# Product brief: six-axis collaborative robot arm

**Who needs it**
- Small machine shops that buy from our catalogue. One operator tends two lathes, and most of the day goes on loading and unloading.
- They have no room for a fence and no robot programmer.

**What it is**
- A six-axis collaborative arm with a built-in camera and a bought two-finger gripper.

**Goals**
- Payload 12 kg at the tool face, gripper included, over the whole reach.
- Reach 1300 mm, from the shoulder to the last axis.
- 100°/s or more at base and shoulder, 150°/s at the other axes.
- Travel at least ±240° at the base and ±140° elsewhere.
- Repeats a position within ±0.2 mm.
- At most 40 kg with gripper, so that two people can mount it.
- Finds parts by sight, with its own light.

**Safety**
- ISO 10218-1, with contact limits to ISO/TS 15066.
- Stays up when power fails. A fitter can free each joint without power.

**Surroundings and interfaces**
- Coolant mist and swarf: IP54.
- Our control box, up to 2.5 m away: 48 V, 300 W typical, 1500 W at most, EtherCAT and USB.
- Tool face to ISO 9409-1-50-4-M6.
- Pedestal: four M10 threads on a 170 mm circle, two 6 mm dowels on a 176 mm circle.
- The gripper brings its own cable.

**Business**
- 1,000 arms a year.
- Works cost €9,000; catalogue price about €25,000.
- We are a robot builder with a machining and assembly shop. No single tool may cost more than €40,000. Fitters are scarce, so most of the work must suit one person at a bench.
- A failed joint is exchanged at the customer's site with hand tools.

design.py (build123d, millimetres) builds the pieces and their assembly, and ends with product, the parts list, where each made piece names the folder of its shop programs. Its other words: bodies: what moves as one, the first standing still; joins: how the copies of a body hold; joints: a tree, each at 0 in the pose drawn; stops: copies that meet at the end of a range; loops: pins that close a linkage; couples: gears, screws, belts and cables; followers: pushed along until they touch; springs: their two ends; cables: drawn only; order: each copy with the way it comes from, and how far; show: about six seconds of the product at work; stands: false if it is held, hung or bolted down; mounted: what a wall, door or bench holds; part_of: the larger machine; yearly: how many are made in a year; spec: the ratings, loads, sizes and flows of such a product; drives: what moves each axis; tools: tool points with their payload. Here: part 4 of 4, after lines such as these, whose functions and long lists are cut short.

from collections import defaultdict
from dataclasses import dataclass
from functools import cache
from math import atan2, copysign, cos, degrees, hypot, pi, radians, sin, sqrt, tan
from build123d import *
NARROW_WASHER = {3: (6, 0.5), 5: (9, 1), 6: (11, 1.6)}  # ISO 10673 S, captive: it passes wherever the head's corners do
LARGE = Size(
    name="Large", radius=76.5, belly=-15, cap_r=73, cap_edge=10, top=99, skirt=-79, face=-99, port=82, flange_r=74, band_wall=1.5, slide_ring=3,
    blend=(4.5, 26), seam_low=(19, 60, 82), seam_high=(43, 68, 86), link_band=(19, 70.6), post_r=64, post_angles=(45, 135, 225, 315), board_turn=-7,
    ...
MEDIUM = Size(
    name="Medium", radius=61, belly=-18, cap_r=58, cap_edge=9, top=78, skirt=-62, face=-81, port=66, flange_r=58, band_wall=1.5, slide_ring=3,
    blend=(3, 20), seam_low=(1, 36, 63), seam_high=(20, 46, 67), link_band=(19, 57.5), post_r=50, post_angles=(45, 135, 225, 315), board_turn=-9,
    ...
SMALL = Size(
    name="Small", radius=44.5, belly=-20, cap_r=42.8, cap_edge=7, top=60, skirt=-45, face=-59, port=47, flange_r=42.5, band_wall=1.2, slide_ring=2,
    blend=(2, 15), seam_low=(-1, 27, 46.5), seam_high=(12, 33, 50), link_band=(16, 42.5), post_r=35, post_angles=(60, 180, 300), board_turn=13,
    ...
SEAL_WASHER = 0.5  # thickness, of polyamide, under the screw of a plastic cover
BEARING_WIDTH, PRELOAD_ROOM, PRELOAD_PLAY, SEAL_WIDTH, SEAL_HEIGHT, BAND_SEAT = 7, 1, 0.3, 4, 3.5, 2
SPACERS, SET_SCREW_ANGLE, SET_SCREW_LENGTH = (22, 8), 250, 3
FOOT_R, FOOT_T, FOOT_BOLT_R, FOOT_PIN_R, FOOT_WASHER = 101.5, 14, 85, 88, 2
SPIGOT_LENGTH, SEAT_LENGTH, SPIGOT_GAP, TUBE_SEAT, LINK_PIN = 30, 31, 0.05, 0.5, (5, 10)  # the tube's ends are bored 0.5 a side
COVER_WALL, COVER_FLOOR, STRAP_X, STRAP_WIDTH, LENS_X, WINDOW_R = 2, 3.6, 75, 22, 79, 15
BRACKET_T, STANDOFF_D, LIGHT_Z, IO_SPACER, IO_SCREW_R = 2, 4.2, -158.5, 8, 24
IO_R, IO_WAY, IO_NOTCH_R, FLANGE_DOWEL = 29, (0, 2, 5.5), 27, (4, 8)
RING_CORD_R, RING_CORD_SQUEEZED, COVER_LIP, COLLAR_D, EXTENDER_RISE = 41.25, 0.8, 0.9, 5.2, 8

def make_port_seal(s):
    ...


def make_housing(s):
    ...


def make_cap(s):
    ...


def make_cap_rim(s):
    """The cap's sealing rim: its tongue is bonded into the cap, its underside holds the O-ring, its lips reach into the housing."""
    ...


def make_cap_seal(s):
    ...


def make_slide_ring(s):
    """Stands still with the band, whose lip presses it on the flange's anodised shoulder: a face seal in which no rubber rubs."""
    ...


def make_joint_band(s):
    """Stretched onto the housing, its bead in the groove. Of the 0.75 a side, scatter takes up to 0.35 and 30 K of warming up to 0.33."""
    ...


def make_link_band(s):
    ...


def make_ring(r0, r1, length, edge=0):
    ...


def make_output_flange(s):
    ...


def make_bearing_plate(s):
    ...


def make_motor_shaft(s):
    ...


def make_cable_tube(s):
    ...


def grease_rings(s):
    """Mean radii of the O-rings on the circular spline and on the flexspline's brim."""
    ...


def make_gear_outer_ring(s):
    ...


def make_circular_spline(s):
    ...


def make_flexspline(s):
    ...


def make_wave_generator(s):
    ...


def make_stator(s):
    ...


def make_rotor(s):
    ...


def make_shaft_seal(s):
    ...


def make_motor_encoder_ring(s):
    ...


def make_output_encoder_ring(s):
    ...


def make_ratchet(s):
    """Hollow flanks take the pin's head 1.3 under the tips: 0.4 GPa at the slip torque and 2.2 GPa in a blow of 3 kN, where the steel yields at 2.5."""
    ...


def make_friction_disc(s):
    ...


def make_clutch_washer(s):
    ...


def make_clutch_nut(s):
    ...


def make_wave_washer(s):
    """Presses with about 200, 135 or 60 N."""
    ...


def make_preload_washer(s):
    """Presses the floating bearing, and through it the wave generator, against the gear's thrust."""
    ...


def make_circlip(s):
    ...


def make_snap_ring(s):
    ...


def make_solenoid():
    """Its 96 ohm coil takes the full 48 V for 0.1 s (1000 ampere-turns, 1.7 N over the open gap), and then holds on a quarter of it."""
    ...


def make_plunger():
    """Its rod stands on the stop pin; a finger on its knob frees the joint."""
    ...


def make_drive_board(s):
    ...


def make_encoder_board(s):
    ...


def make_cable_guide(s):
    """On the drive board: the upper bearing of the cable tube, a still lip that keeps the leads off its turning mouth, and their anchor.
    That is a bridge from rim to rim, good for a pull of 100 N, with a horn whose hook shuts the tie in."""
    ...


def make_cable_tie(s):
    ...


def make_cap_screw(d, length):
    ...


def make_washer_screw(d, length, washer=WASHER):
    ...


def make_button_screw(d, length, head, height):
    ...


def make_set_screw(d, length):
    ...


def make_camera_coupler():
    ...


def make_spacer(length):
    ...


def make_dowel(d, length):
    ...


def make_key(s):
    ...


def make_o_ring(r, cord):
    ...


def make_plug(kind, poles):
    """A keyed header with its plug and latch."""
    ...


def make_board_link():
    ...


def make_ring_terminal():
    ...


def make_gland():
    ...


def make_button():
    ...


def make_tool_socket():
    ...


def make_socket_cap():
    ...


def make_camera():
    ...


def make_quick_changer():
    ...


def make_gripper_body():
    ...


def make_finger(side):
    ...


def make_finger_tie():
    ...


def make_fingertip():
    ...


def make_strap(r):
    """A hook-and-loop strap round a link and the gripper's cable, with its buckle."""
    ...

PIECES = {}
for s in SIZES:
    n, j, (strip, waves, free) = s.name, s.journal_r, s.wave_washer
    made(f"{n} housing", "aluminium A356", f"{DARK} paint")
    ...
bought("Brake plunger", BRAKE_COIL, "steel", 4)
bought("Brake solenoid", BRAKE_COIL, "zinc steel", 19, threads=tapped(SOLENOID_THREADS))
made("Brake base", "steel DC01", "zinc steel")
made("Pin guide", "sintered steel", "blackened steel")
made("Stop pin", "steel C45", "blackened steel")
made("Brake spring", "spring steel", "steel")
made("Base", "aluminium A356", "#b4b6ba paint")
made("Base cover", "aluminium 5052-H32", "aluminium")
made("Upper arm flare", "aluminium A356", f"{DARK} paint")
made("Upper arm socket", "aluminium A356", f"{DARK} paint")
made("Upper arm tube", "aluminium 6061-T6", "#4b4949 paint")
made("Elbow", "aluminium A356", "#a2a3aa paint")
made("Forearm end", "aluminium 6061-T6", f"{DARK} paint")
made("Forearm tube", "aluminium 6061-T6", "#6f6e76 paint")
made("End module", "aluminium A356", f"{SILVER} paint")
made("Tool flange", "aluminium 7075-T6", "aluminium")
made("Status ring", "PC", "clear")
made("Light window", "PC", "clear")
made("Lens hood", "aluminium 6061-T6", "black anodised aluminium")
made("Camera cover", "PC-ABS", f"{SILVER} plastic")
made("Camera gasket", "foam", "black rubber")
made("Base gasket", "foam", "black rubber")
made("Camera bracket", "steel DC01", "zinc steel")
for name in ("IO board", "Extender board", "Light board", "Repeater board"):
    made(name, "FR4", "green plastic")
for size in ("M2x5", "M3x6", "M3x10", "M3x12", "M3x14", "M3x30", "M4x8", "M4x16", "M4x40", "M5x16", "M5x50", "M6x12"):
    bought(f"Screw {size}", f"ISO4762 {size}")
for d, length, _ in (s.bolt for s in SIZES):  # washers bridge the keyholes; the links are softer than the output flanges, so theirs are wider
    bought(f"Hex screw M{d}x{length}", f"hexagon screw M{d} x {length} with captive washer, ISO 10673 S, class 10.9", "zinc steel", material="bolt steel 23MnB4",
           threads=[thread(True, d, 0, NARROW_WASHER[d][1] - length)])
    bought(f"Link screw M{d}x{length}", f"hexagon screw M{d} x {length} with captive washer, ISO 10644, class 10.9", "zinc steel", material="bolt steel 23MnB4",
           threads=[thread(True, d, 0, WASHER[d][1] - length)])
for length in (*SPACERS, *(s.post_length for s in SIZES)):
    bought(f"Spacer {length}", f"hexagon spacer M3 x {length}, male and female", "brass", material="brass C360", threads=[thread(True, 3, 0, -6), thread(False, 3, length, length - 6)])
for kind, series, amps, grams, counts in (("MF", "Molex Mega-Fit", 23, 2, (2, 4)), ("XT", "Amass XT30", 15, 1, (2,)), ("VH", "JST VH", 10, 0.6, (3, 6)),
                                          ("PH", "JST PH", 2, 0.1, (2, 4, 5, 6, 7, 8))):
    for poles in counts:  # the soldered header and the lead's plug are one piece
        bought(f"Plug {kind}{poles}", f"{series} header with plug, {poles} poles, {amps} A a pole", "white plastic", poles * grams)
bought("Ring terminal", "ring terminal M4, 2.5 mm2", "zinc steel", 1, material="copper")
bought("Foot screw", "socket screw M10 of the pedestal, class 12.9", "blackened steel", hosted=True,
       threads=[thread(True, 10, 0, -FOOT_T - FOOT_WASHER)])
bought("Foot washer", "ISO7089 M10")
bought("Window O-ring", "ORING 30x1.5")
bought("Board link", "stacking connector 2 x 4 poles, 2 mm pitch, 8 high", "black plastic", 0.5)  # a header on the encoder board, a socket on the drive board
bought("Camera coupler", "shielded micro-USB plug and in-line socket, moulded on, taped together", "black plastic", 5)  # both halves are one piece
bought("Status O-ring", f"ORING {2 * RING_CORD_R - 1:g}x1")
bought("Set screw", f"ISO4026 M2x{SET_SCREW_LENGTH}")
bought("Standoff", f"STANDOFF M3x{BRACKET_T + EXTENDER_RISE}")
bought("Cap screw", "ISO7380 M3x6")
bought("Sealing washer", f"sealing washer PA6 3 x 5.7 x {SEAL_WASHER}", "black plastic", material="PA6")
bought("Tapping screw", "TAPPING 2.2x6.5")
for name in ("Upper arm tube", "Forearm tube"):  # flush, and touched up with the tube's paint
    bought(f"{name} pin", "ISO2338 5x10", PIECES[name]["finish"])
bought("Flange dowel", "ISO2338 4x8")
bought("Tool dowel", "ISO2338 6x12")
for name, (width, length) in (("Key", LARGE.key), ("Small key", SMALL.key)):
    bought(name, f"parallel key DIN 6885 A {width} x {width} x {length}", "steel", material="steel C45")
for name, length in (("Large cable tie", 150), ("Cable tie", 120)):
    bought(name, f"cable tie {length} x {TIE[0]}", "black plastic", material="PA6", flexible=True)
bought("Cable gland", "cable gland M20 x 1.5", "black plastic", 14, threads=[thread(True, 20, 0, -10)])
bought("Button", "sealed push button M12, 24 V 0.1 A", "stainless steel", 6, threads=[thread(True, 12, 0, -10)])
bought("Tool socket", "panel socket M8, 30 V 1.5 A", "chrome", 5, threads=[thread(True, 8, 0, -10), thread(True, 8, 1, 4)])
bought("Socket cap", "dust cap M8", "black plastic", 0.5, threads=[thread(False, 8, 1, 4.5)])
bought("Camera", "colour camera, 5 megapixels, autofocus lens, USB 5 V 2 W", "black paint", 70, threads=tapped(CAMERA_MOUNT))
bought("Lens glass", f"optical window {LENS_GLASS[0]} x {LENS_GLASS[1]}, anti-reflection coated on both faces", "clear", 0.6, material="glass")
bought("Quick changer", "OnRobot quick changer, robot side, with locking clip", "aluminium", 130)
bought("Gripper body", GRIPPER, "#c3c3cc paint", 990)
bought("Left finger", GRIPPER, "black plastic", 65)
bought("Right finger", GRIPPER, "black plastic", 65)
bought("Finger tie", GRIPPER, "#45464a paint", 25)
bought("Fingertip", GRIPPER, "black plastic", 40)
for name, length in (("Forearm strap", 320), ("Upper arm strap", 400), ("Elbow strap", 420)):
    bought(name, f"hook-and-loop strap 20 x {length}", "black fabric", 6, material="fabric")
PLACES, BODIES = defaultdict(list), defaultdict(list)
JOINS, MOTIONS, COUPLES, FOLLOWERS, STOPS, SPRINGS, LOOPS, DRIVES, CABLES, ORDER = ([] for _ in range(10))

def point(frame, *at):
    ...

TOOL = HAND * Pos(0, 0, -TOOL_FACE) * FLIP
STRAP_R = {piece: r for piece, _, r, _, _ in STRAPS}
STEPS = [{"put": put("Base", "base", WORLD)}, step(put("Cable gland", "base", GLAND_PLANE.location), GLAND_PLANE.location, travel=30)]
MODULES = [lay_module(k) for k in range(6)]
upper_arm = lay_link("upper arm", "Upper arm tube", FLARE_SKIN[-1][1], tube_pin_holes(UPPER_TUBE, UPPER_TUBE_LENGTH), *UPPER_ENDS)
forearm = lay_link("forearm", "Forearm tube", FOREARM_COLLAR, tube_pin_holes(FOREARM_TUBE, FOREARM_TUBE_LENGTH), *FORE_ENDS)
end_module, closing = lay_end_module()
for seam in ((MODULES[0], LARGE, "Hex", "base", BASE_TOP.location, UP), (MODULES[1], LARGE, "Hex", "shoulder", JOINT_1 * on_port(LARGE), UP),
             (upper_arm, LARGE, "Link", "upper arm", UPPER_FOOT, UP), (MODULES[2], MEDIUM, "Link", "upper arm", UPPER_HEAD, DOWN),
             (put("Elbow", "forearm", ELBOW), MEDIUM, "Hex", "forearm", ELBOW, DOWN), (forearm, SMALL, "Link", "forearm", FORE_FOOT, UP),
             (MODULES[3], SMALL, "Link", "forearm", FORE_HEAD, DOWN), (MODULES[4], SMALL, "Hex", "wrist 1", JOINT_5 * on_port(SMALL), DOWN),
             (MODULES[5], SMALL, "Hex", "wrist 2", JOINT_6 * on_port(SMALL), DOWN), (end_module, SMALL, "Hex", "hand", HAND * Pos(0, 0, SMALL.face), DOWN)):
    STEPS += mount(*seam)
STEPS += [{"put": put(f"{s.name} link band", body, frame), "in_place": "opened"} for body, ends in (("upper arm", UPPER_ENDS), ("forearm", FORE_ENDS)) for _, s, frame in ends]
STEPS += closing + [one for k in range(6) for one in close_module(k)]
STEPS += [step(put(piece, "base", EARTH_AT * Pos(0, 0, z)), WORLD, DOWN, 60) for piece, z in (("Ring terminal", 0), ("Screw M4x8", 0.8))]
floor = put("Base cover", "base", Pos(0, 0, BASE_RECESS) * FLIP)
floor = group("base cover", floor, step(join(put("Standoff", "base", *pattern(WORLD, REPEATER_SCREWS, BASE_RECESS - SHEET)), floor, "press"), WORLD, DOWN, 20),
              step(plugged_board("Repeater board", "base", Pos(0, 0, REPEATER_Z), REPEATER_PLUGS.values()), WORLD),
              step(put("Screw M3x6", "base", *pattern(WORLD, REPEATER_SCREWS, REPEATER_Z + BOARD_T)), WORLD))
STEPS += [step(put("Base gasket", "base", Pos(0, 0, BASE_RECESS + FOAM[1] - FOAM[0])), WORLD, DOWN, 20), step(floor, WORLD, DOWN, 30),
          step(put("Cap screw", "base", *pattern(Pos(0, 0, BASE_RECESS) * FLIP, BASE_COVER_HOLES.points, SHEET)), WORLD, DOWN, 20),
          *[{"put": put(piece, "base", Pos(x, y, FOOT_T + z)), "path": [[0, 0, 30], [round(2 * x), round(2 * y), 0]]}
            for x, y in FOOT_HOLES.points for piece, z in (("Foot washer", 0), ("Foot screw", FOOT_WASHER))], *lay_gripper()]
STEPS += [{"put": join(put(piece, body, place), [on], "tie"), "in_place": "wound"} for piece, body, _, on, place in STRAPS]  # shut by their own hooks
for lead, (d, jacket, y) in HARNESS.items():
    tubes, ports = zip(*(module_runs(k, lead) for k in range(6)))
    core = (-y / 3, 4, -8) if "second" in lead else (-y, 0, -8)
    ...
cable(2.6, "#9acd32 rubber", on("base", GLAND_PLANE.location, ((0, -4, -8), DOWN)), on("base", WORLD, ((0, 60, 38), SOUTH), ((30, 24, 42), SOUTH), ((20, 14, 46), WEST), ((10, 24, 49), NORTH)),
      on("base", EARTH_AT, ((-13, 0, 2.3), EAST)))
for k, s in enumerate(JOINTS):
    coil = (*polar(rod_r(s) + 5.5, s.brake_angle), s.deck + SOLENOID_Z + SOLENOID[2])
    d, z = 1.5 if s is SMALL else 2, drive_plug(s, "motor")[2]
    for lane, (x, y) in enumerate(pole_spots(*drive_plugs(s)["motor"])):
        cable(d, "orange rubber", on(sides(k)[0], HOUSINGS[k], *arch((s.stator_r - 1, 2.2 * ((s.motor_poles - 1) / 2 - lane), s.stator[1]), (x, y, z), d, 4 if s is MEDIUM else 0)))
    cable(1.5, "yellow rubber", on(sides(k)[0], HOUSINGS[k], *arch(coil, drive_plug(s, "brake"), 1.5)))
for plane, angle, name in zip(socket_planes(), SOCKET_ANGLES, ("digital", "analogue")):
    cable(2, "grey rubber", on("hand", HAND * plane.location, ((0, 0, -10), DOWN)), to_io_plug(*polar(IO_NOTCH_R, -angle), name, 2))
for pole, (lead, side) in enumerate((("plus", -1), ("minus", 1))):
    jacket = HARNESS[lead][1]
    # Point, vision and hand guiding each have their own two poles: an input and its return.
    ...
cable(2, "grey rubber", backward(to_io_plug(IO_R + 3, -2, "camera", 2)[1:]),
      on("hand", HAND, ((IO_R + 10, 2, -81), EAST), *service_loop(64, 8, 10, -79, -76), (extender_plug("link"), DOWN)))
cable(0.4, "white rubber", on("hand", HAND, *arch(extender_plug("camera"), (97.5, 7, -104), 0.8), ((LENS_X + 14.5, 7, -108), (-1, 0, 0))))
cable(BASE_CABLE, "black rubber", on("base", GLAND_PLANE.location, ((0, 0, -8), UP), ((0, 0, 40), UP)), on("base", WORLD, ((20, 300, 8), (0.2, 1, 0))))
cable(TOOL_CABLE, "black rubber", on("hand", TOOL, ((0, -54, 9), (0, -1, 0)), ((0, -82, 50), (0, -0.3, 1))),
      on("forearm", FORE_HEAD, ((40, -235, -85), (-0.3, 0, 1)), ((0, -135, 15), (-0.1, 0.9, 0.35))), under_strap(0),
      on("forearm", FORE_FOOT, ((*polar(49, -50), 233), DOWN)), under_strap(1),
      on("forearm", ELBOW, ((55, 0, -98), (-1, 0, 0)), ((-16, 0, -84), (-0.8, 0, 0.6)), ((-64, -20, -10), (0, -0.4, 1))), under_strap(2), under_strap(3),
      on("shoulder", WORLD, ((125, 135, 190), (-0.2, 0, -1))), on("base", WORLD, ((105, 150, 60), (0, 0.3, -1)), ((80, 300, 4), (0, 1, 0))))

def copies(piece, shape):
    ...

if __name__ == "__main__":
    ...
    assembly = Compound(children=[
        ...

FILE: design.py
        *copies("Medium motor encoder ring", make_motor_encoder_ring(MEDIUM)),  # Medium motor encoder ring
        *copies("Medium output encoder ring", make_output_encoder_ring(MEDIUM)),  # Medium output encoder ring
        *copies("Medium snap ring", make_snap_ring(MEDIUM)),  # Medium snap ring
        *copies("Medium bearing inner ring", make_ring(MEDIUM.journal_r, MEDIUM.journal_r + 1.9, BEARING_WIDTH, 0.3)),  # Medium bearing inner ring
        *copies("Medium bearing outer ring", make_ring(MEDIUM.journal_r + 1.94, MEDIUM.bearing_r, BEARING_WIDTH, 0.3)),  # Medium bearing outer ring
        *copies("Medium spline O-ring", make_o_ring(grease_rings(MEDIUM)[0], 1)),  # Medium spline O-ring
        *copies("Medium brim O-ring", make_o_ring(grease_rings(MEDIUM)[1], 1)),  # Medium brim O-ring
        *copies("Medium cap O-ring", make_cap_seal(MEDIUM)),  # Medium cap O-ring
        *copies("Medium port O-ring", make_port_seal(MEDIUM)),  # Medium port O-ring
        *copies("Medium wave washer", make_wave_washer(MEDIUM)),  # Medium wave washer
        *copies("Small housing", make_housing(SMALL)),  # Small housing
        *copies("Small cap", make_cap(SMALL)),  # Small cap
        *copies("Small cap rim", make_cap_rim(SMALL)),  # Small cap rim
        *copies("Small joint band", make_joint_band(SMALL)),  # Small joint band
        *copies("Small link band", make_link_band(SMALL)),  # Small link band
        *copies("Small output flange", make_output_flange(SMALL)),  # Small output flange
        *copies("Small bearing plate", make_bearing_plate(SMALL)),  # Small bearing plate
        *copies("Small motor shaft", make_motor_shaft(SMALL)),  # Small motor shaft
        *copies("Small cable tube", make_cable_tube(SMALL)),  # Small cable tube
        *copies("Small cable guide", make_cable_guide(SMALL)),  # Small cable guide
        *copies("Small clutch nut", make_clutch_nut(SMALL)),  # Small clutch nut
        *copies("Small friction disc", make_friction_disc(SMALL)),  # Small friction disc
        *copies("Small clutch washer", make_clutch_washer(SMALL)),  # Small clutch washer
        *copies("Small ratchet", make_ratchet(SMALL)),  # Small ratchet
        *copies("Small slide ring", make_slide_ring(SMALL)),  # Small slide ring
        *copies("Small preload washer", make_preload_washer(SMALL)),  # Small preload washer
        *copies("Small drive board", make_drive_board(SMALL)),  # Small drive board
        *copies("Small encoder board", make_encoder_board(SMALL)),  # Small encoder board
        *copies("Small gear outer ring", make_gear_outer_ring(SMALL)),  # Small gear outer ring
        *copies("Small circular spline", make_circular_spline(SMALL)),  # Small circular spline
        *copies("Small flexspline", make_flexspline(SMALL)),  # Small flexspline
        *copies("Small wave generator", make_wave_generator(SMALL)),  # Small wave generator
        *copies("Small stator", make_stator(SMALL)),  # Small stator
        *copies("Small rotor", make_rotor(SMALL)),  # Small rotor
        *copies("Small shaft seal", make_shaft_seal(SMALL)),  # Small shaft seal
        *copies("Small circlip", make_circlip(SMALL)),  # Small circlip
        *copies("Small motor encoder ring", make_motor_encoder_ring(SMALL)),  # Small motor encoder ring
        *copies("Small output encoder ring", make_output_encoder_ring(SMALL)),  # Small output encoder ring
        *copies("Small snap ring", make_snap_ring(SMALL)),  # Small snap ring
        *copies("Small bearing inner ring", make_ring(SMALL.journal_r, SMALL.journal_r + 1.9, BEARING_WIDTH, 0.3)),  # Small bearing inner ring
        *copies("Small bearing outer ring", make_ring(SMALL.journal_r + 1.94, SMALL.bearing_r, BEARING_WIDTH, 0.3)),  # Small bearing outer ring
        *copies("Small spline O-ring", make_o_ring(grease_rings(SMALL)[0], 1)),  # Small spline O-ring
        *copies("Small brim O-ring", make_o_ring(grease_rings(SMALL)[1], 1)),  # Small brim O-ring
        *copies("Small cap O-ring", make_cap_seal(SMALL)),  # Small cap O-ring
        *copies("Small port O-ring", make_port_seal(SMALL)),  # Small port O-ring
        *copies("Small wave washer", make_wave_washer(SMALL)),  # Small wave washer
        *copies("Screw M2x5", make_cap_screw(2, 5)),  # Screw M2x5
        *copies("Screw M3x6", make_cap_screw(3, 6)),  # Screw M3x6
        *copies("Screw M3x10", make_cap_screw(3, 10)),  # Screw M3x10
        *copies("Screw M3x12", make_cap_screw(3, 12)),  # Screw M3x12
        *copies("Screw M3x14", make_cap_screw(3, 14)),  # Screw M3x14
        *copies("Screw M3x30", make_cap_screw(3, 30)),  # Screw M3x30
        *copies("Screw M4x8", make_cap_screw(4, 8)),  # Screw M4x8
        *copies("Screw M4x16", make_cap_screw(4, 16)),  # Screw M4x16
        *copies("Screw M4x40", make_cap_screw(4, 40)),  # Screw M4x40
        *copies("Screw M5x16", make_cap_screw(5, 16)),  # Screw M5x16
        *copies("Screw M5x50", make_cap_screw(5, 50)),  # Screw M5x50
        *copies("Screw M6x12", make_cap_screw(6, 12)),  # Screw M6x12
        *copies("Hex screw M3x12", make_washer_screw(3, 12, NARROW_WASHER)),  # Hex screw M3x12
        *copies("Link screw M3x12", make_washer_screw(3, 12)),  # Link screw M3x12
        *copies("Hex screw M5x20", make_washer_screw(5, 20, NARROW_WASHER)),  # Hex screw M5x20
        *copies("Link screw M5x20", make_washer_screw(5, 20)),  # Link screw M5x20
        *copies("Hex screw M6x20", make_washer_screw(6, 20, NARROW_WASHER)),  # Hex screw M6x20
        *copies("Link screw M6x20", make_washer_screw(6, 20)),  # Link screw M6x20
        *copies("Spacer 8", make_spacer(8)),  # Spacer 8
        *copies("Spacer 22", make_spacer(22)),  # Spacer 22
        *copies("Spacer 55", make_spacer(55)),  # Spacer 55
        *copies("Spacer 65", make_spacer(65)),  # Spacer 65
        *copies("Spacer 80", make_spacer(80)),  # Spacer 80
        *copies("Plug MF2", make_plug("MF", 2)),  # Plug MF2
        *copies("Plug MF4", make_plug("MF", 4)),  # Plug MF4
        *copies("Plug XT2", make_plug("XT", 2)),  # Plug XT2
        *copies("Plug VH3", make_plug("VH", 3)),  # Plug VH3
        *copies("Plug VH6", make_plug("VH", 6)),  # Plug VH6
        *copies("Plug PH2", make_plug("PH", 2)),  # Plug PH2
        *copies("Plug PH4", make_plug("PH", 4)),  # Plug PH4
        *copies("Plug PH5", make_plug("PH", 5)),  # Plug PH5
        *copies("Plug PH6", make_plug("PH", 6)),  # Plug PH6
        *copies("Plug PH7", make_plug("PH", 7)),  # Plug PH7
        *copies("Plug PH8", make_plug("PH", 8)),  # Plug PH8
        *copies("Window O-ring", make_o_ring(WINDOW_R + 0.75, 1.5)),  # Window O-ring
        *copies("Brake solenoid", make_solenoid()),  # Brake solenoid
        *copies("Brake plunger", make_plunger()),  # Brake plunger
        *copies("Cap screw", make_button_screw(3, 6, 5.7, 1.65)),  # Cap screw
        *copies("Tapping screw", make_button_screw(2.2, 6.5, 4.2, 1.8)),  # Tapping screw
        *copies("Upper arm tube pin", make_dowel(*LINK_PIN)),  # Upper arm tube pin
        *copies("Forearm tube pin", make_dowel(*LINK_PIN)),  # Forearm tube pin
        *copies("Flange dowel", make_dowel(*FLANGE_DOWEL)),  # Flange dowel
        *copies("Tool dowel", make_dowel(6, 12)),  # Tool dowel
        *copies("Sealing washer", make_ring(1.5, 2.85, SEAL_WASHER)),  # Sealing washer
        *copies("Cable gland", make_gland()),  # Cable gland
        *copies("Foot screw", make_cap_screw(10, FOOT_T + FOOT_WASHER)),  # Foot screw
        *copies("Foot washer", make_ring(5.25, 10, FOOT_WASHER)),  # Foot washer
        *copies("Ring terminal", make_ring_terminal()),  # Ring terminal
        *copies("Large cable tie", make_cable_tie(LARGE)),  # Large cable tie
        *copies("Cable tie", make_cable_tie(SMALL)),  # Cable tie
        *copies("Set screw", make_set_screw(2, SET_SCREW_LENGTH)),  # Set screw
        *copies("Standoff", make_ring(1.5, STANDOFF_D / 2, BRACKET_T + EXTENDER_RISE)),  # Standoff
        *copies("Status O-ring", make_o_ring(RING_CORD_R, 1)),  # Status O-ring
        *copies("Camera coupler", make_camera_coupler()),  # Camera coupler
        *copies("Left finger", make_finger(1)),  # Left finger
        *copies("Right finger", make_finger(-1)),  # Right finger
        *copies("Board link", make_board_link()),  # Board link
        *copies("Key", make_key(LARGE)),  # Key
        *copies("Small key", make_key(SMALL)),  # Small key
        *copies("Button", make_button()),  # Button
        *copies("Tool socket", make_tool_socket()),  # Tool socket
        *copies("Socket cap", make_socket_cap()),  # Socket cap
        *copies("Camera", make_camera()),  # Camera
        *copies("Quick changer", make_quick_changer()),  # Quick changer
        *copies("Gripper body", make_gripper_body()),  # Gripper body
        *copies("Finger tie", make_finger_tie()),  # Finger tie
        *copies("Fingertip", make_fingertip()),  # Fingertip
        *copies("Forearm strap", make_strap(STRAP_R["Forearm strap"])),  # Forearm strap
        *copies("Upper arm strap", make_strap(STRAP_R["Upper arm strap"])),  # Upper arm strap
        *copies("Elbow strap", make_strap(STRAP_R["Elbow strap"])),  # Elbow strap
    ])

product = {
    "name": "Techman TM12 collaborative robot arm",
    "yearly": 1000,
    "pieces": PIECES,
    "bodies": dict(BODIES),
    "joins": JOINS,
    "joints": MOTIONS,
    "couples": COUPLES,
    "followers": FOLLOWERS,
    "stops": STOPS,
    "springs": SPRINGS,
    "loops": LOOPS,
    # Rated is each gear's limit for average torque, which takes 3.23, 1.93 and 0.54 N m at the motors with the gears at 72%; the catalogue's life is reckoned at 178, 87 and 24 N m.
    # The payload includes the gripper. J3 holds it for good in any pose. J2 goes up to 8% over its limit with the arm out level, so the controller keeps each cycle's mean torque under rated.
    "drives": DRIVES,
    "tools": [{"on": "Tool flange-1", "at": point(TOOL, 0, 0, 0), "payload_kg": 12}],
    # Rails
    #   48 V from the control box: 6 A typical, 31 A (1500 W) at most. Base cable, then red and black leads from drive board to drive board and on to the I/O board.
    #     The drives limit their draw to 14 A on a large joint, 10.3 on the medium one (rated torque up to three quarters of full speed) and 3.6 on a small one;
    #     the I/O board takes 1. The motors' amperes are phase currents.
    #     To J1 and J2: two 14 AWG pairs on Mega-Fit (46 A), each fused 20 A in the box and on J1's board. To J3: one such pair (23 A for 22.1), fused 20 A on J2's board.
    #     To the wrist and the I/O board: 16 AWG on XT30 (15 A for 11.8), fused 15 A on J3's board. The I/O board has a 2 A fuse.
    #     Each board has bulk capacitors and a surge diode. The box's brake chopper holds the rail under 54 V, and sits on the arm's side of its contactors.
    #   Earth: the base cable's green and yellow core, on a screw of its own in the base.
    #   12 V 0.3 A (gates) and 3.3 V 0.3 A (logic): made from 48 V on each drive board; 5 V 0.12 A (sensors) from 12 V on each encoder board.
    #   24 V 1.5 A (tool sockets, behind a very fast 1.6 A fuse in a holder), 5 V 1 A (camera, light) and 3.3 V: made on the I/O board.
    #   5 V 0.2 A (repeater board): from the control box's USB port, by the base cable.
    # Loads
    #   Each motor: the three half bridges of its drive board, each on a shunt with its amplifier, by one orange lead a pole: two a phase (20 A) on J1 to J3.
    #   Each brake solenoid: the low-side switch of its drive board, by the yellow two-core lead. Without current the spring lifts the stop pin into the ratchet.
    #   Each pair of encoders: the drive board's SPI, by the board link.
    #   EtherCAT: the green cable, from the base cable through each drive board to the I/O board.
    #   Camera: the shielded blue USB cable, 3.2 m from the box to the repeater board in the base and 3 m from there to the extender board, with a coupler
    #     under the caps of J1 to J3 and its shield on each plug's fifth pole; a flat cable to the camera, a pair to the light board.
    #   Tool sockets: the I/O board's inputs and its protected low-side driver (0.5 A an output), by the grey cables. Each button: an input of its own, by a pair of wires.
    #   Gripper: 24 V 2 A and its bus from the control box, by the cable outside.
    #   Emergency stop: on the control box's hand unit, two channels. The drives ramp down; then the box's contactors open and lay 2 ohms across the arm's rail.
    #     Under 37 V each board's 12 V converter locks out, which cuts its gates and drops its brake, whatever the firmware does.
    "cables": CABLES,
    "order": ORDER + STEPS,  # the clutch nuts and the screws of gears, flanges, brakes, encoder rings and the repeater go in with medium thread locker
    "show": [
        {"move": {"left finger": 40, "J2": -22, "J3": 8, "J4": 24, "J5": -12}, "seconds": 1},
        {"move": {"left finger": 14}, "seconds": 0.5},
        {"move": {"J2": -5, "J3": 15, "J4": -25, "J6": 45}, "seconds": 0.8},
        {"move": {"J1": 130, "J5": -45, "J6": 120}, "seconds": 1.7},
        {"move": {"J2": -40, "J3": 22, "J4": 20, "J5": -12}, "seconds": 0.8},
        {"move": {"left finger": 40}, "seconds": 0.5},
        {"move": {"J1": 0, "J2": 0, "J3": 0, "J4": 0, "J5": 0, "J6": 0, "left finger": 0}, "seconds": 1.7},
    ],
    "stands": False,
    "mounted": ["Base-1"],  # by four M10 screws and the pedestal's two 6 mm dowels
    "part_of": "robot cell with pedestal",
    "spec": {"grams": 32800 + 1380, "volts": 48, "watts": 300, "ip": 54, "mates": [["Tool flange-1", "PCD 50"], ["Base-1", "PCD 170"]]},  # arm, and gripper with changer
}
